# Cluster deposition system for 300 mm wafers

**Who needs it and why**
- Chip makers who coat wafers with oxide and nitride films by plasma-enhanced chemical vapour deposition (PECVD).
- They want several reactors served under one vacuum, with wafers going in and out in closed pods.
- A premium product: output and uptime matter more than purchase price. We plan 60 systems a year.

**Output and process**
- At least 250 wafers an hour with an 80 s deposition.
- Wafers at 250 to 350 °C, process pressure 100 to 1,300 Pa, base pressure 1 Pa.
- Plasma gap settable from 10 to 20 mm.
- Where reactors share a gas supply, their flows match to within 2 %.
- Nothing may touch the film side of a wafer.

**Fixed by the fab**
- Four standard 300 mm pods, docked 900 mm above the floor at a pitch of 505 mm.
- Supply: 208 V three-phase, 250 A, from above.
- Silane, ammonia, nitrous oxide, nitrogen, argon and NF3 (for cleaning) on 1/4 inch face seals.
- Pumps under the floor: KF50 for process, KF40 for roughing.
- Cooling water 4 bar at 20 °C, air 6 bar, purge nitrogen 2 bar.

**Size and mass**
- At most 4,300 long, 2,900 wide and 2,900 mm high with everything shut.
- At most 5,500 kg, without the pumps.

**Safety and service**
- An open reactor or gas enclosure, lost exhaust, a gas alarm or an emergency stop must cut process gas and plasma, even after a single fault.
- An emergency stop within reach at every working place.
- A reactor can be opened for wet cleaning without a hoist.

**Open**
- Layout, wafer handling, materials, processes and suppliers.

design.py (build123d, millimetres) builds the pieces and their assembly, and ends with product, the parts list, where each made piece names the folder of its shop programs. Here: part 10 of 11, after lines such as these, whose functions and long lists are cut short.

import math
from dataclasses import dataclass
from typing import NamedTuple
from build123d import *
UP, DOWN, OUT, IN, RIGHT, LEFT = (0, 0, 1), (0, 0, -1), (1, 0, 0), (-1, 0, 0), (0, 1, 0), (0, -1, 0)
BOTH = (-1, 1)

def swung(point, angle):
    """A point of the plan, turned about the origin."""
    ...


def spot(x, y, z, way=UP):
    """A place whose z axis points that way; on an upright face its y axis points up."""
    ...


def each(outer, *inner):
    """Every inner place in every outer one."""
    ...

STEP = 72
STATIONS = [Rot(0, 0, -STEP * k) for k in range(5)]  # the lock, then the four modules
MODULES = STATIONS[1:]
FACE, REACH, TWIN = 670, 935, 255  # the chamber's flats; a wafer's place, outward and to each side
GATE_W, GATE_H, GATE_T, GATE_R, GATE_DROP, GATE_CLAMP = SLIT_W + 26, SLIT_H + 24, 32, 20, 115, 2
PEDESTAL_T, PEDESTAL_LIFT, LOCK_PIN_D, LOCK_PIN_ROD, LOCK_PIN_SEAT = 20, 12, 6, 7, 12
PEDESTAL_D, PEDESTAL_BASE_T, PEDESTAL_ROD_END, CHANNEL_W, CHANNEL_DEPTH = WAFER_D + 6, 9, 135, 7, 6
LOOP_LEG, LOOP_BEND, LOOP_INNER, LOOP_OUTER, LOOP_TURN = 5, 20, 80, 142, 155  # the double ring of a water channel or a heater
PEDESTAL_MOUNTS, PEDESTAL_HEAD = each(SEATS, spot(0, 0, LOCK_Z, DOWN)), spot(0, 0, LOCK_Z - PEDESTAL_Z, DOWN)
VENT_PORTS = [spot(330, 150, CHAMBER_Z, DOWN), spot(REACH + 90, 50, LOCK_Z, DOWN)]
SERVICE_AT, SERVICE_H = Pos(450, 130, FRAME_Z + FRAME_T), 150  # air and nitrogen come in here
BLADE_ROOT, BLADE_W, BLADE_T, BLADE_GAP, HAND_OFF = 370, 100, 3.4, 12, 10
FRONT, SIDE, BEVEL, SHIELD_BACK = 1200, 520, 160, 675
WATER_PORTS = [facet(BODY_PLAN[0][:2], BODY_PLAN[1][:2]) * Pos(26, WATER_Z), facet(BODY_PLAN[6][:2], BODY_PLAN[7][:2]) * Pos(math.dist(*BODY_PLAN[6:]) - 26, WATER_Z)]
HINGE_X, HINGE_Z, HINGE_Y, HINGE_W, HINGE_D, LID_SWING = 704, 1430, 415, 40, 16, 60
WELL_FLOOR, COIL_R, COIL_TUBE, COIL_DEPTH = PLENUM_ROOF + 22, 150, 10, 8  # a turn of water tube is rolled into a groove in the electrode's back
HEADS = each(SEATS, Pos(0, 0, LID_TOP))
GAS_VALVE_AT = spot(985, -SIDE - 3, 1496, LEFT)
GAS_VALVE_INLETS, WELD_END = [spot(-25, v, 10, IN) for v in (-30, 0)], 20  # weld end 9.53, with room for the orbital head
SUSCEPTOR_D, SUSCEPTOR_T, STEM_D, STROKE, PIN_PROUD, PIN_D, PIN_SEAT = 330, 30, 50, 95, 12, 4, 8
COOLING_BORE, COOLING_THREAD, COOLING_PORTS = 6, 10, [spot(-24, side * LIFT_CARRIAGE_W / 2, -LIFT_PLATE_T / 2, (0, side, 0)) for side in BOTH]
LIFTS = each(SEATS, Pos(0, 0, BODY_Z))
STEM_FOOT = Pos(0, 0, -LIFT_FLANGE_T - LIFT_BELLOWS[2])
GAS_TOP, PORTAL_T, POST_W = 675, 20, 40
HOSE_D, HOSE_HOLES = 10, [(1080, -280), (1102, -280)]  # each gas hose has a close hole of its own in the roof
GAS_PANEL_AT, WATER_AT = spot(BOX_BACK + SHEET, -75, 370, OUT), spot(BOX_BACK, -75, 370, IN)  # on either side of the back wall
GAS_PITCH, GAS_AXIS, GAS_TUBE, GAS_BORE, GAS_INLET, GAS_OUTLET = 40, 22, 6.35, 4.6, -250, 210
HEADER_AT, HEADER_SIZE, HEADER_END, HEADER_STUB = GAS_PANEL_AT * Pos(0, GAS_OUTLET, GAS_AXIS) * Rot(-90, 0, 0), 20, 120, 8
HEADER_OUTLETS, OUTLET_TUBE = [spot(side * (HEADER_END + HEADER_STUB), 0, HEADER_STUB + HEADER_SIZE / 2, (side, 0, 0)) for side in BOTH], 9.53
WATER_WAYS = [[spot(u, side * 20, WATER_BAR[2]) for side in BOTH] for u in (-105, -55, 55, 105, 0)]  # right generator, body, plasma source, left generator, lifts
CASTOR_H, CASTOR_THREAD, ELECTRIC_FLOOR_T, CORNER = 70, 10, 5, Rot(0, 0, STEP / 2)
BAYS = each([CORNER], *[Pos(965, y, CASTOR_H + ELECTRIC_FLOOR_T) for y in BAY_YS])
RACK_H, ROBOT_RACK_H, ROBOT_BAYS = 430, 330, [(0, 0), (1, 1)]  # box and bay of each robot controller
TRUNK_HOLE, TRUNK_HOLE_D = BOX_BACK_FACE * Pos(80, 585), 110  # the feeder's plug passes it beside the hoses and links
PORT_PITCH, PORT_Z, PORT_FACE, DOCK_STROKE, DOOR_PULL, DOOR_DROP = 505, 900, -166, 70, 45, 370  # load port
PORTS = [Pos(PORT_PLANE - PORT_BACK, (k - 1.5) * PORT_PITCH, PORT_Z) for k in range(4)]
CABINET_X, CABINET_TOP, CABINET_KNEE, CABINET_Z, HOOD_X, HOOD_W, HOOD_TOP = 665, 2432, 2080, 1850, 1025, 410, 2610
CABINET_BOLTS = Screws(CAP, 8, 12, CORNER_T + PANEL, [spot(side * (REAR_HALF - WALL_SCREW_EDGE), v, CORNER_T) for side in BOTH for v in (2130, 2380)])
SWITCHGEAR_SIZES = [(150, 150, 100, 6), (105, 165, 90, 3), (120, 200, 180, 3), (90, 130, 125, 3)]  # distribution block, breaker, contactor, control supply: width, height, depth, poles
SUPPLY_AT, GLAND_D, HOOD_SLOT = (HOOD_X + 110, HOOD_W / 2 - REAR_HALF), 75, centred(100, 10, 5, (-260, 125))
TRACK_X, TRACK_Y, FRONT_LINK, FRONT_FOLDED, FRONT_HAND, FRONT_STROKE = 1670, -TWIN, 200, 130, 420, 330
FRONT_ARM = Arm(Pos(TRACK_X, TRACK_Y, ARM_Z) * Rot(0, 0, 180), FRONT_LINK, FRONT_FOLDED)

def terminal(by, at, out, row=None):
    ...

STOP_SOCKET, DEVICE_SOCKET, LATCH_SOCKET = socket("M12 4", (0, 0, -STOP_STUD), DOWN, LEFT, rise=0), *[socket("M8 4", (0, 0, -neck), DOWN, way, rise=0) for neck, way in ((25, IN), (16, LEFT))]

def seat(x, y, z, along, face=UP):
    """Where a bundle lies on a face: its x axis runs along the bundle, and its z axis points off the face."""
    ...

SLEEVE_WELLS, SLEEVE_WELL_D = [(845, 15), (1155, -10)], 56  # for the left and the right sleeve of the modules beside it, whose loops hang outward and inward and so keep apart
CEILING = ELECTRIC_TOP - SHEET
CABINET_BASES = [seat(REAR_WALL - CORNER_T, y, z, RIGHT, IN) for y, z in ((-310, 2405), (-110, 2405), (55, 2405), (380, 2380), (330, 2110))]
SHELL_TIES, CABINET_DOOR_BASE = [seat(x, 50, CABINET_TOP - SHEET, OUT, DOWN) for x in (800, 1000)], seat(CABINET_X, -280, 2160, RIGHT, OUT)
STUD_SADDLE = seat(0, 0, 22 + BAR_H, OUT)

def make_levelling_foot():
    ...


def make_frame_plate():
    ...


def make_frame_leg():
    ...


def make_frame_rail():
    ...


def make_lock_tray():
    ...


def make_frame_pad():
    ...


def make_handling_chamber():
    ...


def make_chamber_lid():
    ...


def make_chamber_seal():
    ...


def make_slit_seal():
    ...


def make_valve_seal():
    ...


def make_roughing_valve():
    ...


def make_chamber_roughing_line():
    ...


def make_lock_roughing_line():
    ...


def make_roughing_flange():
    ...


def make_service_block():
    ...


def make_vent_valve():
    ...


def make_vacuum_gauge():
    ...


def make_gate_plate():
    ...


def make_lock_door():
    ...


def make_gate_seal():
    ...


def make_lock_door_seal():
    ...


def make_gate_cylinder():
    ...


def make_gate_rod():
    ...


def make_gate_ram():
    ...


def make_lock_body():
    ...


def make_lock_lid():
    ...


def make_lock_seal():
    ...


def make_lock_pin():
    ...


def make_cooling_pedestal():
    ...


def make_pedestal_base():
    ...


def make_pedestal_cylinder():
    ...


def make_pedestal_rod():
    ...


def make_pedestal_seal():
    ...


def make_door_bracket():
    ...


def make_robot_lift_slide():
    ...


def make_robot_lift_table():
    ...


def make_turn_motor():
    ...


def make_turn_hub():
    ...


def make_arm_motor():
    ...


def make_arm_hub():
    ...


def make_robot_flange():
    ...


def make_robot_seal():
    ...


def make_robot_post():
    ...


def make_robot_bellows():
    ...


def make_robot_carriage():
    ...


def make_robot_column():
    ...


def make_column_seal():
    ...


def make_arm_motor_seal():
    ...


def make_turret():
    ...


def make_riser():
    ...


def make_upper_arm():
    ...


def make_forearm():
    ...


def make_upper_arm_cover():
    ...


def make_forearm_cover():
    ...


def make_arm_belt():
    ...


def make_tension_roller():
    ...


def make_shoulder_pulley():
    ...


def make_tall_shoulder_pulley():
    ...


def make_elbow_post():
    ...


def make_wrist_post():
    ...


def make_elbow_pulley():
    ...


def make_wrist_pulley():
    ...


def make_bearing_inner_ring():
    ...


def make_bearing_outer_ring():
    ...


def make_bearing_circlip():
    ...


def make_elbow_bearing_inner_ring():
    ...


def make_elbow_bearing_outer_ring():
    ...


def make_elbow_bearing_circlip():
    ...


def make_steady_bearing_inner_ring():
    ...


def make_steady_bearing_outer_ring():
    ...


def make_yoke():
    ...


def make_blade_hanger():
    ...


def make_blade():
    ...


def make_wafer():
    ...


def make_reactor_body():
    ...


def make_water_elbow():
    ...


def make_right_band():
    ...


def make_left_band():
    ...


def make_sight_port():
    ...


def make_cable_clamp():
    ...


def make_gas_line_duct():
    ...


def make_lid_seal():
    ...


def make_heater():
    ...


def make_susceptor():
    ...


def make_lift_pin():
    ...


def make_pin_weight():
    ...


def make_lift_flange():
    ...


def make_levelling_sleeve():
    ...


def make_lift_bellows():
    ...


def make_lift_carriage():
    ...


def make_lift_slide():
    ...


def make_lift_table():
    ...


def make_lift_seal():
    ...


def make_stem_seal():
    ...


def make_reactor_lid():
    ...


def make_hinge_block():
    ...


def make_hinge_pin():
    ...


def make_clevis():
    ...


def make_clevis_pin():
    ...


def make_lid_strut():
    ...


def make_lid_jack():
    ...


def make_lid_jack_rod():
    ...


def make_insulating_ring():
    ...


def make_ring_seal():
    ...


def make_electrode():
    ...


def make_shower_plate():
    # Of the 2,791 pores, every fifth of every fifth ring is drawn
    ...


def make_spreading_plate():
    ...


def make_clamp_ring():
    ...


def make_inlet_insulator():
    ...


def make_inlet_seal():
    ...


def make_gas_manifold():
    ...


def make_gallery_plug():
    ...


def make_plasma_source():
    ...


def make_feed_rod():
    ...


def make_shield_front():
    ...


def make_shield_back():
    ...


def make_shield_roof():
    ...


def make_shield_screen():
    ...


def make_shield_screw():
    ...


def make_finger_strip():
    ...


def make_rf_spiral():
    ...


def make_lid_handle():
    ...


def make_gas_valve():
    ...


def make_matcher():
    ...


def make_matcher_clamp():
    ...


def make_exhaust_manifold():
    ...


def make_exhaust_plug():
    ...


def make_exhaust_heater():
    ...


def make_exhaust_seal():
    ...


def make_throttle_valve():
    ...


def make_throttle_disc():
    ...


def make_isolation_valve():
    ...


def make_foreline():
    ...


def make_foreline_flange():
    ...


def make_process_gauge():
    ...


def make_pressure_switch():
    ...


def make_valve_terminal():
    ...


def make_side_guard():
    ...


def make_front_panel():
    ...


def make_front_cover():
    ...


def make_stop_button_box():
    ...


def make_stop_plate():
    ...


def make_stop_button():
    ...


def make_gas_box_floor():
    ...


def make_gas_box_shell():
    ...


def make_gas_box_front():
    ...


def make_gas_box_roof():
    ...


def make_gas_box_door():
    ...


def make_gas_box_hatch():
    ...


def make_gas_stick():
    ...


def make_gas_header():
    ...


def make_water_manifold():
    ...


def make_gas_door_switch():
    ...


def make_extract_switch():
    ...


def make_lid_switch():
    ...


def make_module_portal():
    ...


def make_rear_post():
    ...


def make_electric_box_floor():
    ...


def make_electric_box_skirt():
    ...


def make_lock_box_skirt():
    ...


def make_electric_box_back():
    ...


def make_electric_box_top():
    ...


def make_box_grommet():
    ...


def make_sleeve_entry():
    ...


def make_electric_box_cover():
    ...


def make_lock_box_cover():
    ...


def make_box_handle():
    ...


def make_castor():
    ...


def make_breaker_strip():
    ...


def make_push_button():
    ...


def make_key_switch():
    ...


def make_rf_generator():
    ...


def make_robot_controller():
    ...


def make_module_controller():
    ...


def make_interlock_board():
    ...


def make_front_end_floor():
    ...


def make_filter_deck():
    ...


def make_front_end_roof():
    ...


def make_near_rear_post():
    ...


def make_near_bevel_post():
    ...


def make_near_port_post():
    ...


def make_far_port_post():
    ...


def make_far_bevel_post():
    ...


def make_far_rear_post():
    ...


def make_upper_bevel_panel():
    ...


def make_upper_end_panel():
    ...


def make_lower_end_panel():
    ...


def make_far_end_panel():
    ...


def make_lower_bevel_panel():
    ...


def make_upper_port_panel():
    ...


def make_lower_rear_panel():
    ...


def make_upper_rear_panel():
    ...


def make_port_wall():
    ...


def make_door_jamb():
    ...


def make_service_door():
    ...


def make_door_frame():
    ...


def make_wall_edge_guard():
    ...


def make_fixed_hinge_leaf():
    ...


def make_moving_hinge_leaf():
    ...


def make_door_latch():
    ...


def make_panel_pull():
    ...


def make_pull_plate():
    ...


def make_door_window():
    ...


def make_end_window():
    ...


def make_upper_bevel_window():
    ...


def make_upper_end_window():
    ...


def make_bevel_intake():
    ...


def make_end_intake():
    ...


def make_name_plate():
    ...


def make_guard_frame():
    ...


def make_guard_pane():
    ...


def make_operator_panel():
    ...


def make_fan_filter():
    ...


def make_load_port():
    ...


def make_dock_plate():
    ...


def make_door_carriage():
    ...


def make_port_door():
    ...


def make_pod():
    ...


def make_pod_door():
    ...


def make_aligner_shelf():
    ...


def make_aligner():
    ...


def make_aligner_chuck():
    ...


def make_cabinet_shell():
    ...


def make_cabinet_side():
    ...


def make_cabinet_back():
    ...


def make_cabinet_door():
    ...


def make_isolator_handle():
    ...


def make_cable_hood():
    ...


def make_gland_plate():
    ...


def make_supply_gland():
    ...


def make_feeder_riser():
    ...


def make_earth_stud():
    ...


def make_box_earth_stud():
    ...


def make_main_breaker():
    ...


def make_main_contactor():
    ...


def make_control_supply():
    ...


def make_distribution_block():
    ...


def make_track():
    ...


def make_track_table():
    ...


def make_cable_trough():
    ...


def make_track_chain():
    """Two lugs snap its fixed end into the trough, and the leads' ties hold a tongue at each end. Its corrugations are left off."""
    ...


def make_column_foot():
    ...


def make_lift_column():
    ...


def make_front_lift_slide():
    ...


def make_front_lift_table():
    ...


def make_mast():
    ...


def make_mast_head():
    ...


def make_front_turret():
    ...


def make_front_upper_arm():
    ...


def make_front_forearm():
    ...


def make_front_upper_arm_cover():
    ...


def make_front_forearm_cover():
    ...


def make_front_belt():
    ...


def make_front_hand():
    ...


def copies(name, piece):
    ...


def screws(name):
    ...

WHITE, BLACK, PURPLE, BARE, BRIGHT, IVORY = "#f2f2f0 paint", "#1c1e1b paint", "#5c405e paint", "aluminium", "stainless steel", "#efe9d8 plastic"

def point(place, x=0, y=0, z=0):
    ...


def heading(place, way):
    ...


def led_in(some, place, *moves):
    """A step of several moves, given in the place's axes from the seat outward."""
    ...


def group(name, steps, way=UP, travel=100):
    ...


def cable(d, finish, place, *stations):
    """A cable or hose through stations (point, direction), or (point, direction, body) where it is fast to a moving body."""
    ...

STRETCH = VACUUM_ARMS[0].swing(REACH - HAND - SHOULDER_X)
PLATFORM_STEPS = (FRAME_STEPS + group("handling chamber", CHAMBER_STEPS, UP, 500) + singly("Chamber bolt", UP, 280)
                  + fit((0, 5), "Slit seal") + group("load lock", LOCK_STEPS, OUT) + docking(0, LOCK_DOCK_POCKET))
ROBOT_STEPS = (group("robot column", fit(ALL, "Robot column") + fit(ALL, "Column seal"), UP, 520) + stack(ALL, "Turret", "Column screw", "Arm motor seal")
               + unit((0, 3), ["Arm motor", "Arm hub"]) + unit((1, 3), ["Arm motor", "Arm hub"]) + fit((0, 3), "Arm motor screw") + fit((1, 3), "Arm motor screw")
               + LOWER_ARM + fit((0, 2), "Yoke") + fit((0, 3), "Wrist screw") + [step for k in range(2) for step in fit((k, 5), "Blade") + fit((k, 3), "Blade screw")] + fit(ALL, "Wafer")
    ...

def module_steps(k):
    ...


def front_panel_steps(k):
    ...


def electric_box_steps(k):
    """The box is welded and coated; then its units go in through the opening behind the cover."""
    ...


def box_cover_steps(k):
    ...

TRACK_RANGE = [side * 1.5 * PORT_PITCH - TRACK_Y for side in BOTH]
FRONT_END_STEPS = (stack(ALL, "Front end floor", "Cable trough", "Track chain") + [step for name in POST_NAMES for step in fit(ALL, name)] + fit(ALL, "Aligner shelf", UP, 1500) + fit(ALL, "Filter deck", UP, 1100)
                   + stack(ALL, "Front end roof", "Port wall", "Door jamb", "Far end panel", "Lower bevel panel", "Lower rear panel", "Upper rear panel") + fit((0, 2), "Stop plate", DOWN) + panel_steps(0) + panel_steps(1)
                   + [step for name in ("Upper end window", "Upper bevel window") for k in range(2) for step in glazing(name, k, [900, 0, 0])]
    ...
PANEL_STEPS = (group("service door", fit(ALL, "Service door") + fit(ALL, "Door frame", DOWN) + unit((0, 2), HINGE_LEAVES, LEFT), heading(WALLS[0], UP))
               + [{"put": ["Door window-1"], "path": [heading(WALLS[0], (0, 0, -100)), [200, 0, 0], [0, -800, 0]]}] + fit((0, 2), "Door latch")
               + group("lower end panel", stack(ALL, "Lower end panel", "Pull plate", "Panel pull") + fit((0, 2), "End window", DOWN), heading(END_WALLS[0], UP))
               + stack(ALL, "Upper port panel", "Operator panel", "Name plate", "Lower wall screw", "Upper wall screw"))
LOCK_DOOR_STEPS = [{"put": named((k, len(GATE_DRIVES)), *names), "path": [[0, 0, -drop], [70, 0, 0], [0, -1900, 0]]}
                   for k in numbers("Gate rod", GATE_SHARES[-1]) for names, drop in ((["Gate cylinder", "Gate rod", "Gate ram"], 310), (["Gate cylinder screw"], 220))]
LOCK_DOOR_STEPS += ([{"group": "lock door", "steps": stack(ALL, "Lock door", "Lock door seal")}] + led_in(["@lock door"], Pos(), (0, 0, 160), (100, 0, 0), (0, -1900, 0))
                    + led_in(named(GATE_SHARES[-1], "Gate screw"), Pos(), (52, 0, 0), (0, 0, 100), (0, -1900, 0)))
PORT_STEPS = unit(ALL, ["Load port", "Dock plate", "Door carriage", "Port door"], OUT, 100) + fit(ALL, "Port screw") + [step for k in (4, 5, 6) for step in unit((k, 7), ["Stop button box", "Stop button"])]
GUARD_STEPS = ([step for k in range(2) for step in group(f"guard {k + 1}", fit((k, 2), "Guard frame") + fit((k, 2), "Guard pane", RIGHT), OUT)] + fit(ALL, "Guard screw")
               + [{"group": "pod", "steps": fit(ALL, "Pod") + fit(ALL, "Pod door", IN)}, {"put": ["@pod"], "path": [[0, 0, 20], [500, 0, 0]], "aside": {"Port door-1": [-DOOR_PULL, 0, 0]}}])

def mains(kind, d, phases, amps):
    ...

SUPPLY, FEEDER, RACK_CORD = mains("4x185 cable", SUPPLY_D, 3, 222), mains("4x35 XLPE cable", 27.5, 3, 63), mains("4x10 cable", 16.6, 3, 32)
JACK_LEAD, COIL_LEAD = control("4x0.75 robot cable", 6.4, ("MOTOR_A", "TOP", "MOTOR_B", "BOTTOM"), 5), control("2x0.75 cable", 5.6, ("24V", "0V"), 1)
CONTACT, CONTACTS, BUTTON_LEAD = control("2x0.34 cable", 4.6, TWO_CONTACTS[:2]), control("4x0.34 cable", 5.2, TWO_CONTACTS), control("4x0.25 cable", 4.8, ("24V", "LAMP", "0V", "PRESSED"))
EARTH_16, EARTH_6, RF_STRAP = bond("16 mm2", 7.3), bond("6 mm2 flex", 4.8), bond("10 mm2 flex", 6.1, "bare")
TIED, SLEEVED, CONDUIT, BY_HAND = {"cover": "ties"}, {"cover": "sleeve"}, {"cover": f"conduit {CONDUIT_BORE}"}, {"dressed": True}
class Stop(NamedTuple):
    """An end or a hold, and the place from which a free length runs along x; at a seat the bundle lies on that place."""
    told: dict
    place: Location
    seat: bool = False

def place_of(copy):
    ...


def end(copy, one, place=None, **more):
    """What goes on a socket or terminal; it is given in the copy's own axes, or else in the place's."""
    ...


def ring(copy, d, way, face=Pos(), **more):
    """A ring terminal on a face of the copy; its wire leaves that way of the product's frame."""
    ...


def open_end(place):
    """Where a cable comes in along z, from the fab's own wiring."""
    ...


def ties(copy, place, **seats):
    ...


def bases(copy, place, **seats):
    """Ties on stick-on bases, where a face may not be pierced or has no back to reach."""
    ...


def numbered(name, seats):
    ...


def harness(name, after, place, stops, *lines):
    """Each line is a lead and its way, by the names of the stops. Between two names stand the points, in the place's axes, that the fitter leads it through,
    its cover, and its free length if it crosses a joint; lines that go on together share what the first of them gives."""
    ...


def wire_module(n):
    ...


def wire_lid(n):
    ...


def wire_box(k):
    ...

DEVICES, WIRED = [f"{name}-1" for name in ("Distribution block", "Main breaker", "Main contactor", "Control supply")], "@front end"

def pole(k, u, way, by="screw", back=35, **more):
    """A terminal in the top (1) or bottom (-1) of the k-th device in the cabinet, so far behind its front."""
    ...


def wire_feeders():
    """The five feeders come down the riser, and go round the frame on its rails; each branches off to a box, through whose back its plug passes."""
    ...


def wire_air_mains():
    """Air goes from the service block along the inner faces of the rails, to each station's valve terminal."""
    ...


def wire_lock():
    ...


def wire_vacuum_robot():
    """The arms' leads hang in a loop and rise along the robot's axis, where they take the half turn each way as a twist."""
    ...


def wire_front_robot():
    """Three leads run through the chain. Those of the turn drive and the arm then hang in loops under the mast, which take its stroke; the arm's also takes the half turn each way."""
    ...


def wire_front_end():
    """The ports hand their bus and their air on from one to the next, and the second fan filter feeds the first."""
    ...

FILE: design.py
def wire_cabinet():
    """The fab's supply cable ends over the gland, where its own tray takes it over."""
    cores = [SUPPLY.stripped("185 mm2", 20.1).only(k) for k in range(len(SUPPLY.cores))]
    stops = {"supply": open_end(spot(*SUPPLY_AT, HOOD_TOP + 20, DOWN)), "gland": Stop({"by": "Supply gland-1"}, seat(*SUPPLY_AT, HOOD_TOP - 15, UP, OUT)),
             "strip": Stop({"by": "strip", "at": [*SUPPLY_AT, HOOD_TOP - 45], "along": DOWN}, seat(*SUPPLY_AT, HOOD_TOP - 45, DOWN, OUT)), "earth_bar": pole(0, 52, 1, back=88)}
    links = []
    for k, side in enumerate((-1, 0, 1)):
        stops |= {f"breaker_in{k + 1}": pole(1, 35 * side, 1), f"breaker_out{k + 1}": pole(1, 35 * side, -1), f"contactor_in{k + 1}": pole(2, -40 * side, -1),
                  f"contactor_out{k + 1}": pole(2, -40 * side, 1), f"block{k + 1}": pole(0, 43 * side, 1)}
        links += [(cores[k].to("SWITCHED"), f"breaker_out{k + 1}", (1136, -325, 2058 + 30 * side), f"contactor_in{k + 1}"),
                  (cores[k].to("LIVE"), f"contactor_out{k + 1}", (572, 451, 335)[k], (1091, 40 * side - 400, 2434 - 23 * side), (1082 + 19 * side, 20 * side - 270, 2432 - 21 * side),
                   (1084 + 21 * side, -188 - 24 * side, 2410), (1171, -100 - 43 * side, 2408), SLEEVED, BY_HAND, f"block{k + 1}")]
    harness("Supply", "Switchgear screw-3", Pos(), stops, (SUPPLY, "supply", "gland", "strip"), *[(core, "strip", SLEEVED, f"breaker_in{k + 1}") for k, core in enumerate(cores[:3])],
            (cores[3], "strip", 390, (1210, -290, 2480), (1212, -195, 2420), "earth_bar"))
    harness("Power links", "Switchgear screw-3", Pos(), stops, *links)

    # The control supply is tapped off the breaker, ahead of the contactor, whose coil it feeds through the stop loop and the door's switch.
    tap_wires = mains("6 mm2", 4.8, 2, 1).only(0, 1).stripped("6 mm2", 4.8).to("SWITCHED")
    over_door = ("saddle", 330, (720, 35, 2310), TIED, "roof1", TIED, "roof2")
    harness("Cabinet", "@cabinet door", Pos(),
            bases("Cabinet back-1", Pos(), **numbered("back", CABINET_BASES)) | ties("Cabinet shell-1", Pos(), **numbered("roof", SHELL_TIES))
            | bases("Cabinet door-1", Pos(), door=CABINET_DOOR_BASE) | ties("Earth stud-2", place_of("Earth stud-2"), saddle=STUD_SADDLE)
            | {"tap": end(DEVICES[1], terminal("screw", (-52.5, -60, 30), IN, UP)), "primary": pole(3, 25, 1, back=95), "coil": pole(2, 0, 1, back=155), "output": pole(3, 0, 1, back=95),
               "input": pole(3, 0, 1), "latch": end("Door latch-2", LATCH_SOCKET.swivelled(90)),
               "back_stud": ring("Earth stud-1", 8, DOWN, Pos(0, 0, 2)), "door_stud": ring("Earth stud-2", 8, LEFT, Pos(0, 0, 2)), "frame": ring("Cabinet bolt-1", CABINET_BOLTS.d, UP)}
            | numbered("earth_bar", [end(DEVICES[0], terminal("screw", (-SWITCHGEAR_SIZES[0][0] / 2, v, z), IN)) for v, z in ((-65, 25), (50, 25), (50, 60))]),
            (tap_wires, "tap", (1215, -184, 2250), (1225, -180, 2375), TIED, "back2", TIED, "back3", "primary"),
            (COIL_LEAD.to("COIL"), "coil", "back1", "back2", "back3", "output"),
            (EARTH_16, "earth_bar1", "back_stud"),
            (EARTH_16, "earth_bar2", "back3", "back4", "frame"),
            (EARTH_6, "door_stud", (686, -115, 2240), *over_door, "earth_bar3"),
            (CONTACTS.to("CABINET_DOOR"), "latch", "door", *over_door, "input"))


for k in range(len(MODULES)):
    wire_module(k + 1)
    wire_lid(k + 1)
for k in range(len(STATIONS)):
    wire_box(k)
for wire_up in (wire_feeders, wire_air_mains, wire_lock, wire_vacuum_robot, wire_front_robot, wire_front_end, wire_cabinet):
    wire_up()

# ---- hoses for gas and water
RUBBER, HOSE, WATER = "black rubber", "#e6e6da plastic", "#23304a plastic"


def leaving(place, z=0, *body):
    """The station at which a line leaves a port along its z axis."""
    return point(place, z=z), heading(place, UP), *body


def entering(place, z=0, *body):
    return point(place, z=z), heading(place, DOWN), *body

for k, module in enumerate(MODULES):
    lid, left_box = f"lid {k + 1}", Rot(0, 0, -STEP)

    # Process gas runs from the header to the lid's manifold, cleaning gas to the plasma source; both pass the duct and the twin valve, in welded coaxial 316L hose
    # whose jacket opens into the exhausted gas box. From the duct each hose makes a free loop of radius 100 round the hinge's axis, which unwinds as the lid opens.
    for n, (outlet, turn, inlet) in enumerate(zip(HEADER_OUTLETS, ((830, -268, 590), (830, 118, 590)), each([GAS_VALVE_AT], *GAS_VALVE_INLETS))):
        y = -SIDE - 7 - 11 * n
        cable(HOSE_D, HOSE, module, leaving(HEADER_AT * outlet), (turn, OUT), *[((1096, -150, 560), LEFT)] * n, *[((*HOSE_HOLES[n], GAS_TOP + z), UP) for z in (-15, 5)], ((1078 + 14 * n, -410, 800), (-0.2, -1, 0.3)),
              ((1015, y, 910), UP), ((1015, y, 1302), UP), ((915, y, 1402), IN), ((745, y, 1408), (-1, 0.4, 0.2)), ((770, y + 8, 1600), (1, -0.4, 0.2), lid), entering(inlet, WELD_END, lid))

    # The plasma source's water first cools both electrodes, side by side; the PFA hoses to each turn of tube insulate it.
    for side, head in zip(BOTH, HEADS):
        coil = [(point(head * Rot(0, 0, angle), COIL_R, 0, WELL_FLOOR - COIL_DEPTH + COIL_TUBE / 2), heading(Rot(0, 0, angle), RIGHT), lid) for angle in range(-150, 151, 30)]
        ends = [head * Pos(-COIL_R + 5, end * 25, WELL_FLOOR + 50) for end in BOTH]
        cable(COIL_TUBE, BRIGHT, module, entering(ends[0], 0, lid), *coil, leaving(ends[1], 0, lid))
        for tip, x in zip(ends, (770, 810)):
            cable(COIL_TUBE, HOSE, module, leaving(tip, 0, lid), ((x, tip.position.Y, 1530), UP, lid), ((x, side * 62, 1605), (0, -side, 0), lid))

    # The fifth water way cools the two lifts' carriages, one after the other.
    carriages = [[(lift * STEM_FOOT * port, 0, f"susceptor {2 * k + n + 1}") for port in COOLING_PORTS] for n, lift in enumerate(LIFTS)]
    cable(8, WATER, module, leaving(*carriages[0][1]), ((1000, 0, 1000), RIGHT), entering(*carriages[1][0]))
    for n, side in enumerate(BOTH):
        cable(8, WATER, module, leaving(WATER_AT * WATER_WAYS[4][n]), ((590 + 10 * n, -70, 470), UP), ((695, side * 130 - 40, 760), (0, side, 0.5)), ((715, side * 310, 870), (0.3, side, 1)),
              ((820, side * 385, 1000), OUT), entering(*carriages[n][n]))

    # Water: four ways of 3 litres a minute. The source's hoses run on inside the sleeves; beside the lock, the body's supply first cools a pedestal.
    for n, side in enumerate(BOTH):
        box, bay, well = (Pos(), BAYS[0], SLEEVE_WELLS[1]) if side > 0 else (left_box, BAYS[1], SLEEVE_WELLS[0])
        for lane, port in enumerate([*WATER_WAYS[0 if side > 0 else 3], WATER_WAYS[2][n]]):
            hole = box * TRUNK_HOLE * Pos(*swung((36, 0), 24 * lane - 76))
            around = [((650 - 14 * lane, 130, 340 + 16 * lane), RIGHT), *[(point(CORNER, 660, v, z + 16 * lane), heading(CORNER, (0, 1, 0.5))) for v, z in ((-143, 380), (20, 480))]] * (side > 0)
            last = entering(box * bay * Pos(-176, 90 * lane - 45), RACK_H) if lane < 2 else (point(box * CORNER, well[0] - 12, well[1], CEILING), UP)
            over_rack = [(point(CORNER, u, v, z), heading(CORNER, OUT)) for u, v, z in ((900, 55, 612), (1085, 12, 604))] * (side > 0 and lane == 2)
            cable(12, WATER, module, leaving(WATER_AT * port), *around, entering(hole, 15), entering(hole, -25), *over_rack, last)
        cable(12, RUBBER, module, ((710, side * 40, 1665), IN, lid), ((645, side * TWIN, 1670), (0, side, 0), lid), ((760, side * 425, 1680), OUT, lid), ((918, side * 545, 1632), (0.1, side * 0.5, -1), lid))
        behind = [((660, 320, 762), (-0.4, 1, 0)), ((618, 415, 835), (0.1, 0.6, 1)), ((684, 490, 1015), UP)] if side > 0 else [((678, -420, 820), (0.1, -0.5, 1))]  # the sleeve's loop
        rise = (point(WATER_PORTS[n], 0, -30, 8), UP)
        start = [leaving(WATER_AT * WATER_WAYS[1][n]), ((610, side * 60 - 40, 560), UP), ((672, side * 200, 765), (0, side, 0))]
        if (k, side) in ((0, 1), (3, -1)):
            mount, pedestal = module.inverse() * PEDESTAL_MOUNTS[k // 3], f"pedestal {k // 3 + 1}"
            across = lambda z, way: (point(Rot(0, 0, side * STEP / 2), 700, 0, z), heading(Rot(0, 0, side * STEP / 2), (0, way * side, 0)))
            cable(10, WATER, module, *start, across(765, 1), entering(mount * Pos(0, LOOP_LEG), PEDESTAL_ROD_END + 15, pedestal))
            cable(10, WATER, module, leaving(mount * Pos(0, -LOOP_LEG), PEDESTAL_ROD_END + 15, pedestal), (point(Rot(0, 0, side * 44), 830, 0, 820), (0.7, -side * 0.7, 0)), rise)
        else:
            cable(12, WATER, module, *start, *behind, rise)

for n, port in enumerate(VENT_PORTS):  # nitrogen
    cable(GAS_TUBE, BRIGHT, Pos(), leaving(SERVICE_AT * Pos(15 * n, 30), SERVICE_H + 10), ((400, 150 + 10 * n, 600), UP), *[((600, 130, 790), OUT), ((950, 100, 1000), UP)] * n,
          entering(port * spot(15 - 30 * n, 0, 15, (1 - 2 * n, 0, 0))))

ORDER = (PLATFORM_STEPS + ROBOT_STEPS + [step for k in range(4) for step in module_steps(k)] + [step for k in range(5) for step in electric_box_steps(k)]
         + led_in(["Lid strut-1"], MODULES[2], (0, 0, -30), (0, -480, 0), (300, 0, 0)) + group("front end", FRONT_END_STEPS, OUT, 700) + LOCK_DOOR_STEPS + PORT_STEPS + PANEL_STEPS + GUARD_STEPS
         + [step for k in range(4) for step in front_panel_steps(k)] + [step for k in range(5) for step in box_cover_steps(k)])

SERVED = ("gate 5", "gate 6")
SHOW = [
    {"move": {"robot turn": -2 * STEP, "robot lift": HAND_OFF, "port door 1": -DOOR_PULL, "front turn": 180, **{f"{name} clamp": -GATE_CLAMP for name in SERVED}}, "seconds": 0.9},
    {"move": {"port lift 1": -DOOR_DROP, "track": TRACK_RANGE[0], "front lift": -200, **{name: -GATE_DROP for name in SERVED}}, "seconds": 0.7},
    {"move": {"upper shoulder": -STRETCH, "front shoulder": FRONT_ARM.swing(PORTS[0].position.X - TRACK_X - FRONT_HAND)}, "seconds": 0.6},
    {"move": {"upper shoulder": 0, "lower shoulder": STRETCH, "front shoulder": 0}, "seconds": 0.7},
    {"move": {"lower shoulder": 0, "aligner": 360}, "seconds": 0.6},
    {"move": {"track": 0, "pedestal 1": PEDESTAL_LIFT, "pedestal 2": PEDESTAL_LIFT, **{name: 0 for name in SERVED}}, "seconds": 0.5},
    {"move": {**{f"susceptor {k + 1}": STROKE for k in range(8)}, **{f"throttle {k + 1}": 70 for k in range(4)}, **{f"{name} clamp": 0 for name in SERVED}}, "seconds": 0.8},
    {"move": {"lid 2": LID_SWING, "service door": 60}, "seconds": 1.6},
]

if __name__ == "__main__":
    assembly = Compound(children=[
        *copies("Frame plate", make_frame_plate()),  # Frame plate
        *copies("Levelling foot", make_levelling_foot()),  # Levelling foot
        *copies("Frame leg", make_frame_leg()),  # Frame leg
        *copies("Frame rail", make_frame_rail()),  # Frame rail
        *copies("Lock tray", make_lock_tray()),  # Lock tray
        *copies("Frame pad", make_frame_pad()),  # Frame pad
        *copies("Handling chamber", make_handling_chamber()),  # Handling chamber
        *copies("Chamber lid", make_chamber_lid()),  # Chamber lid
        *copies("Chamber seal", make_chamber_seal()),  # Chamber seal
        *copies("Slit seal", make_slit_seal()),  # Slit seal
        *copies("Valve seal", make_valve_seal()),  # Valve seal
        *copies("Roughing valve", make_roughing_valve()),  # Roughing valve
        *copies("Chamber roughing line", make_chamber_roughing_line()),  # Chamber roughing line
        *copies("Lock roughing line", make_lock_roughing_line()),  # Lock roughing line
        *copies("Roughing flange", make_roughing_flange()),  # Roughing flange
        *copies("Service block", make_service_block()),  # Service block
        *copies("Vent valve", make_vent_valve()),  # Vent valve
        *copies("Vacuum gauge", make_vacuum_gauge()),  # Vacuum gauge
        *copies("Gate plate", make_gate_plate()),  # Gate plate
        *copies("Gate seal", make_gate_seal()),  # Gate seal
        *copies("Gate cylinder", make_gate_cylinder()),  # Gate cylinder
        *copies("Gate rod", make_gate_rod()),  # Gate rod
        *copies("Gate ram", make_gate_ram()),  # Gate ram
        *copies("Lock door", make_lock_door()),  # Lock door
        *copies("Lock door seal", make_lock_door_seal()),  # Lock door seal
        *copies("Door bracket", make_door_bracket()),  # Door bracket
        *copies("Lock body", make_lock_body()),  # Lock body
        *copies("Lock lid", make_lock_lid()),  # Lock lid
        *copies("Lock seal", make_lock_seal()),  # Lock seal
        *copies("Lock pin", make_lock_pin()),  # Lock pin
        *copies("Cooling pedestal", make_cooling_pedestal()),  # Cooling pedestal
        *copies("Pedestal base", make_pedestal_base()),  # Pedestal base
        *copies("Pedestal seal", make_pedestal_seal()),  # Pedestal seal
        *copies("Pedestal cylinder", make_pedestal_cylinder()),  # Pedestal cylinder
        *copies("Pedestal rod", make_pedestal_rod()),  # Pedestal rod
        *copies("Robot flange", make_robot_flange()),  # Robot flange
        *copies("Robot seal", make_robot_seal()),  # Robot seal
        *copies("Robot post", make_robot_post()),  # Robot post
        *copies("Robot lift slide", make_robot_lift_slide()),  # Robot lift slide
        *copies("Robot lift table", make_robot_lift_table()),  # Robot lift table
        *copies("Robot bellows", make_robot_bellows()),  # Robot bellows
        *copies("Robot carriage", make_robot_carriage()),  # Robot carriage
        *copies("Turn motor", make_turn_motor()),  # Turn motor
        *copies("Turn hub", make_turn_hub()),  # Turn hub
        *copies("Robot column", make_robot_column()),  # Robot column
        *copies("Column seal", make_column_seal()),  # Column seal
        *copies("Turret", make_turret()),  # Turret
        *copies("Arm motor", make_arm_motor()),  # Arm motor
        *copies("Arm motor seal", make_arm_motor_seal()),  # Arm motor seal
        *copies("Arm hub", make_arm_hub()),  # Arm hub
        *copies("Riser", make_riser()),  # Riser
        *copies("Steady bearing inner ring", make_steady_bearing_inner_ring()),  # Steady bearing inner ring
        *copies("Steady bearing outer ring", make_steady_bearing_outer_ring()),  # Steady bearing outer ring
        *copies("Upper arm", make_upper_arm()),  # Upper arm
        *copies("Upper arm cover", make_upper_arm_cover()),  # Upper arm cover
        *copies("Forearm", make_forearm()),  # Forearm
        *copies("Forearm cover", make_forearm_cover()),  # Forearm cover
        *copies("Arm belt", make_arm_belt()),  # Arm belt
        *copies("Tension roller", make_tension_roller()),  # Tension roller
        *copies("Shoulder pulley", make_shoulder_pulley()),  # Shoulder pulley
        *copies("Tall shoulder pulley", make_tall_shoulder_pulley()),  # Tall shoulder pulley
        *copies("Elbow post", make_elbow_post()),  # Elbow post
        *copies("Elbow pulley", make_elbow_pulley()),  # Elbow pulley
        *copies("Wrist post", make_wrist_post()),  # Wrist post
        *copies("Wrist pulley", make_wrist_pulley()),  # Wrist pulley
        *copies("Elbow bearing inner ring", make_elbow_bearing_inner_ring()),  # Elbow bearing inner ring
        *copies("Elbow bearing outer ring", make_elbow_bearing_outer_ring()),  # Elbow bearing outer ring
        *copies("Elbow bearing circlip", make_elbow_bearing_circlip()),  # Elbow bearing circlip
        *copies("Bearing inner ring", make_bearing_inner_ring()),  # Bearing inner ring
        *copies("Bearing outer ring", make_bearing_outer_ring()),  # Bearing outer ring
        *copies("Bearing circlip", make_bearing_circlip()),  # Bearing circlip
        *copies("Yoke", make_yoke()),  # Yoke
        *copies("Blade hanger", make_blade_hanger()),  # Blade hanger
        *copies("Blade", make_blade()),  # Blade
        *copies("Wafer", make_wafer()),  # Wafer
        *screws("Chamber bolt"),  # Chamber bolt
        *screws("Chamber lid screw"),  # Chamber lid screw
        *screws("Docking bolt"),  # Docking bolt
        *screws("Valve screw"),  # Valve screw
        *screws("Gate screw"),  # Gate screw
        *screws("Gate cylinder screw"),  # Gate cylinder screw
        *screws("Door bracket screw"),  # Door bracket screw
        *screws("Lock lid screw"),  # Lock lid screw
        *screws("Pedestal screw"),  # Pedestal screw
        *screws("Robot flange screw"),  # Robot flange screw
        *screws("Robot slide screw"),  # Robot slide screw
        *screws("Robot table screw"),  # Robot table screw
        *screws("Turn motor screw"),  # Turn motor screw
        *screws("Column screw"),  # Column screw
        *screws("Arm motor screw"),  # Arm motor screw
        *screws("Shoulder screw"),  # Shoulder screw
        *screws("Riser screw"),  # Riser screw
        *screws("Elbow screw"),  # Elbow screw
        *screws("Wrist screw"),  # Wrist screw
        *screws("Link cover screw"),  # Link cover screw
        *screws("Hanger screw"),  # Hanger screw
        *screws("Blade screw"),  # Blade screw
        *copies("Reactor body", make_reactor_body()),  # Reactor body
        *copies("Water elbow", make_water_elbow()),  # Water elbow
        *copies("Right band", make_right_band()),  # Right band
        *copies("Left band", make_left_band()),  # Left band
        *copies("Sight port", make_sight_port()),  # Sight port
        *copies("Cable clamp", make_cable_clamp()),  # Cable clamp
        *copies("Gas line duct", make_gas_line_duct()),  # Gas line duct
        *copies("Lid seal", make_lid_seal()),  # Lid seal
        *copies("Susceptor", make_susceptor()),  # Susceptor
        *copies("Heater", make_heater()),  # Heater
        *copies("Lift pin", make_lift_pin()),  # Lift pin
        *copies("Pin weight", make_pin_weight()),  # Pin weight
        *copies("Lift flange", make_lift_flange()),  # Lift flange
        *copies("Lift bellows", make_lift_bellows()),  # Lift bellows
        *copies("Lift carriage", make_lift_carriage()),  # Lift carriage
        *copies("Lift slide", make_lift_slide()),  # Lift slide
        *copies("Lift table", make_lift_table()),  # Lift table
        *copies("Lift seal", make_lift_seal()),  # Lift seal
        *copies("Stem seal", make_stem_seal()),  # Stem seal
        *copies("Reactor lid", make_reactor_lid()),  # Reactor lid
        *copies("Lid switch", make_lid_switch()),  # Lid switch
        *copies("Hinge block", make_hinge_block()),  # Hinge block
        *copies("Hinge pin", make_hinge_pin()),  # Hinge pin
        *copies("Clevis", make_clevis()),  # Clevis
        *copies("Clevis pin", make_clevis_pin()),  # Clevis pin
        *copies("Lid jack", make_lid_jack()),  # Lid jack
        *copies("Lid jack rod", make_lid_jack_rod()),  # Lid jack rod
        *copies("Lid strut", make_lid_strut()),  # Lid strut
        *copies("Insulating ring", make_insulating_ring()),  # Insulating ring
        *copies("Ring seal", make_ring_seal()),  # Ring seal
        *copies("Electrode", make_electrode()),  # Electrode
        *copies("Shower plate", make_shower_plate()),  # Shower plate
        *copies("Spreading plate", make_spreading_plate()),  # Spreading plate
        *copies("Clamp ring", make_clamp_ring()),  # Clamp ring
        *copies("Inlet insulator", make_inlet_insulator()),  # Inlet insulator
        *copies("Inlet seal", make_inlet_seal()),  # Inlet seal
        *copies("Gas manifold", make_gas_manifold()),  # Gas manifold
        *copies("Gallery plug", make_gallery_plug()),  # Gallery plug
        *copies("Plasma source", make_plasma_source()),  # Plasma source
        *copies("Feed rod", make_feed_rod()),  # Feed rod
        *copies("Shield front", make_shield_front()),  # Shield front
        *copies("Shield back", make_shield_back()),  # Shield back
        *copies("Shield roof", make_shield_roof()),  # Shield roof
        *copies("Shield screen", make_shield_screen()),  # Shield screen
        *copies("Shield screw", make_shield_screw()),  # Shield screw
        *copies("Finger strip", make_finger_strip()),  # Finger strip
        *copies("RF spiral", make_rf_spiral()),  # RF spiral
        *copies("Lid handle", make_lid_handle()),  # Lid handle
        *copies("Gas valve", make_gas_valve()),  # Gas valve
        *copies("Matcher", make_matcher()),  # Matcher
        *copies("Matcher clamp", make_matcher_clamp()),  # Matcher clamp
        *copies("Exhaust manifold", make_exhaust_manifold()),  # Exhaust manifold
        *copies("Exhaust plug", make_exhaust_plug()),  # Exhaust plug
        *copies("Exhaust heater", make_exhaust_heater()),  # Exhaust heater
        *copies("Exhaust seal", make_exhaust_seal()),  # Exhaust seal
        *copies("Throttle valve", make_throttle_valve()),  # Throttle valve
        *copies("Throttle disc", make_throttle_disc()),  # Throttle disc
        *copies("Isolation valve", make_isolation_valve()),  # Isolation valve
        *copies("Foreline", make_foreline()),  # Foreline
        *copies("Foreline flange", make_foreline_flange()),  # Foreline flange
        *copies("Process gauge", make_process_gauge()),  # Process gauge
        *copies("Pressure switch", make_pressure_switch()),  # Pressure switch
        *copies("Valve terminal", make_valve_terminal()),  # Valve terminal
        *copies("Side guard", make_side_guard()),  # Side guard
        *copies("Front panel", make_front_panel()),  # Front panel
        *copies("Front cover", make_front_cover()),  # Front cover
        *copies("Stop button box", make_stop_button_box()),  # Stop button box
        *copies("Stop button", make_stop_button()),  # Stop button
        *copies("Gas box floor", make_gas_box_floor()),  # Gas box floor
        *copies("Gas box shell", make_gas_box_shell()),  # Gas box shell
        *copies("Gas box front", make_gas_box_front()),  # Gas box front
        *copies("Gas box roof", make_gas_box_roof()),  # Gas box roof
        *copies("Gas box door", make_gas_box_door()),  # Gas box door
        *copies("Gas box hatch", make_gas_box_hatch()),  # Gas box hatch
        *copies("Gas stick", make_gas_stick()),  # Gas stick
        *copies("Gas header", make_gas_header()),  # Gas header
        *copies("Water manifold", make_water_manifold()),  # Water manifold
        *copies("Gas door switch", make_gas_door_switch()),  # Gas door switch
        *copies("Extract switch", make_extract_switch()),  # Extract switch
        *copies("Module portal", make_module_portal()),  # Module portal
        *screws("Portal screw"),  # Portal screw
        *copies("Rear post", make_rear_post()),  # Rear post
        *copies("Electric box floor", make_electric_box_floor()),  # Electric box floor
        *copies("Electric box skirt", make_electric_box_skirt()),  # Electric box skirt
        *copies("Lock box skirt", make_lock_box_skirt()),  # Lock box skirt
        *copies("Electric box back", make_electric_box_back()),  # Electric box back
        *copies("Electric box top", make_electric_box_top()),  # Electric box top
        *copies("Electric box cover", make_electric_box_cover()),  # Electric box cover
        *copies("Lock box cover", make_lock_box_cover()),  # Lock box cover
        *copies("Box handle", make_box_handle()),  # Box handle
        *copies("Castor", make_castor()),  # Castor
        *copies("Breaker strip", make_breaker_strip()),  # Breaker strip
        *copies("Box earth stud", make_box_earth_stud()),  # Box earth stud
        *copies("Push button", make_push_button()),  # Push button
        *copies("Key switch", make_key_switch()),  # Key switch
        *copies("RF generator", make_rf_generator()),  # RF generator
        *copies("Robot controller", make_robot_controller()),  # Robot controller
        *copies("Module controller", make_module_controller()),  # Module controller
        *copies("Interlock board", make_interlock_board()),  # Interlock board
        *copies("Box grommet", make_box_grommet()),  # Box grommet
        *copies("Sleeve entry", make_sleeve_entry()),  # Sleeve entry
        *screws("Band screw"),  # Band screw
        *screws("Cable clamp screw"),  # Cable clamp screw
        *screws("Lift flange screw"),  # Lift flange screw
        *screws("Lift slide screw"),  # Lift slide screw
        *copies("Levelling sleeve", make_levelling_sleeve()),  # Levelling sleeve
        *screws("Sleeve screw"),  # Sleeve screw
        *screws("Lift table screw"),  # Lift table screw
        *screws("Stem screw"),  # Stem screw
        *screws("Hinge screw"),  # Hinge screw
        *screws("Shower screw"),  # Shower screw
        *screws("Clamp ring screw"),  # Clamp ring screw
        *screws("Manifold screw"),  # Manifold screw
        *screws("Source screw"),  # Source screw
        *screws("Screen screw"),  # Screen screw
        *screws("Gas valve screw"),  # Gas valve screw
        *screws("Handle screw"),  # Handle screw
        *screws("Exhaust screw"),  # Exhaust screw
        *screws("Stack screw"),  # Stack screw
        *screws("Side guard screw"),  # Side guard screw
        *screws("Terminal screw"),  # Terminal screw
        *screws("Front panel screw"),  # Front panel screw
        *screws("Gas door screw"),  # Gas door screw
        *screws("Hatch screw"),  # Hatch screw
        *screws("Gas stick screw"),  # Gas stick screw
        *screws("Breaker screw"),  # Breaker screw
        *screws("Box cover screw"),  # Box cover screw
        *screws("Bay screw"),  # Bay screw
        *screws("Board screw"),  # Board screw
        *screws("Box docking screw"),  # Box docking screw
        *copies("Front end floor", make_front_end_floor()),  # Front end floor
        *copies("Filter deck", make_filter_deck()),  # Filter deck
        *copies("Front end roof", make_front_end_roof()),  # Front end roof
        *copies("Near rear post", make_near_rear_post()),  # Near rear post
        *copies("Near bevel post", make_near_bevel_post()),  # Near bevel post
        *copies("Near port post", make_near_port_post()),  # Near port post
        *copies("Far port post", make_far_port_post()),  # Far port post
        *copies("Far bevel post", make_far_bevel_post()),  # Far bevel post
        *copies("Far rear post", make_far_rear_post()),  # Far rear post
        *copies("Upper bevel panel", make_upper_bevel_panel()),  # Upper bevel panel
        *copies("Upper end panel", make_upper_end_panel()),  # Upper end panel
        *copies("Lower end panel", make_lower_end_panel()),  # Lower end panel
        *copies("Far end panel", make_far_end_panel()),  # Far end panel
        *copies("Upper port panel", make_upper_port_panel()),  # Upper port panel
        *copies("Lower rear panel", make_lower_rear_panel()),  # Lower rear panel
        *copies("Upper rear panel", make_upper_rear_panel()),  # Upper rear panel
        *copies("Port wall", make_port_wall()),  # Port wall
        *copies("Lower bevel panel", make_lower_bevel_panel()),  # Lower bevel panel
        *copies("Door jamb", make_door_jamb()),  # Door jamb
        *copies("Stop plate", make_stop_plate()),  # Stop plate
        *copies("Service door", make_service_door()),  # Service door
        *copies("Door frame", make_door_frame()),  # Door frame
        *copies("Wall edge guard", make_wall_edge_guard()),  # Wall edge guard
        *copies("Fixed hinge leaf", make_fixed_hinge_leaf()),  # Fixed hinge leaf
        *copies("Moving hinge leaf", make_moving_hinge_leaf()),  # Moving hinge leaf
        *copies("Door latch", make_door_latch()),  # Door latch
        *copies("Panel pull", make_panel_pull()),  # Panel pull
        *copies("Pull plate", make_pull_plate()),  # Pull plate
        *copies("Door window", make_door_window()),  # Door window
        *copies("End window", make_end_window()),  # End window
        *copies("Upper bevel window", make_upper_bevel_window()),  # Upper bevel window
        *copies("Upper end window", make_upper_end_window()),  # Upper end window
        *copies("Bevel intake", make_bevel_intake()),  # Bevel intake
        *copies("End intake", make_end_intake()),  # End intake
        *copies("Name plate", make_name_plate()),  # Name plate
        *copies("Guard frame", make_guard_frame()),  # Guard frame
        *copies("Guard pane", make_guard_pane()),  # Guard pane
        *copies("Operator panel", make_operator_panel()),  # Operator panel
        *copies("Fan filter", make_fan_filter()),  # Fan filter
        *copies("Load port", make_load_port()),  # Load port
        *copies("Dock plate", make_dock_plate()),  # Dock plate
        *copies("Door carriage", make_door_carriage()),  # Door carriage
        *copies("Port door", make_port_door()),  # Port door
        *copies("Pod", make_pod()),  # Pod
        *copies("Pod door", make_pod_door()),  # Pod door
        *copies("Aligner shelf", make_aligner_shelf()),  # Aligner shelf
        *copies("Aligner", make_aligner()),  # Aligner
        *copies("Aligner chuck", make_aligner_chuck()),  # Aligner chuck
        *copies("Cabinet shell", make_cabinet_shell()),  # Cabinet shell
        *copies("Cabinet side", make_cabinet_side()),  # Cabinet side
        *copies("Cabinet back", make_cabinet_back()),  # Cabinet back
        *copies("Cabinet door", make_cabinet_door()),  # Cabinet door
        *copies("Isolator handle", make_isolator_handle()),  # Isolator handle
        *copies("Cable hood", make_cable_hood()),  # Cable hood
        *copies("Gland plate", make_gland_plate()),  # Gland plate
        *copies("Supply gland", make_supply_gland()),  # Supply gland
        *copies("Feeder riser", make_feeder_riser()),  # Feeder riser

        *copies("Earth stud", make_earth_stud()),  # Earth stud
        *copies("Distribution block", make_distribution_block()),  # Distribution block
        *copies("Main breaker", make_main_breaker()),  # Main breaker
        *copies("Main contactor", make_main_contactor()),  # Main contactor
        *copies("Control supply", make_control_supply()),  # Control supply
        *copies("Track", make_track()),  # Track
        *copies("Track table", make_track_table()),  # Track table
        *copies("Cable trough", make_cable_trough()),  # Cable trough
        *copies("Track chain", make_track_chain()),  # Track chain
        *copies("Column foot", make_column_foot()),  # Column foot
        *copies("Lift column", make_lift_column()),  # Lift column
        *copies("Front lift slide", make_front_lift_slide()),  # Front lift slide
        *copies("Front lift table", make_front_lift_table()),  # Front lift table
        *copies("Mast", make_mast()),  # Mast
        *copies("Mast head", make_mast_head()),  # Mast head
        *copies("Front turret", make_front_turret()),  # Front turret
        *copies("Front upper arm", make_front_upper_arm()),  # Front upper arm
        *copies("Front upper arm cover", make_front_upper_arm_cover()),  # Front upper arm cover
        *copies("Front forearm", make_front_forearm()),  # Front forearm
        *copies("Front forearm cover", make_front_forearm_cover()),  # Front forearm cover
        *copies("Front belt", make_front_belt()),  # Front belt
        *copies("Front hand", make_front_hand()),  # Front hand
        *screws("Lower wall screw"),  # Lower wall screw
        *screws("Upper wall screw"),  # Upper wall screw
        *screws("Guard screw"),  # Guard screw
        *screws("Filter screw"),  # Filter screw
        *screws("Port screw"),  # Port screw
        *screws("Aligner screw"),  # Aligner screw
        *screws("Cabinet bolt"),  # Cabinet bolt
        *screws("Isolator screw"),  # Isolator screw
        *screws("Switchgear screw"),  # Switchgear screw
        *screws("Track screw"),  # Track screw
        *screws("Column foot screw"),  # Column foot screw
        *screws("Front slide screw"),  # Front slide screw
        *screws("Mast screw"),  # Mast screw
        *screws("Front turret screw"),  # Front turret screw
    ])
    product = {
        "name": "Cluster PECVD deposition system",
        "yearly": 60,
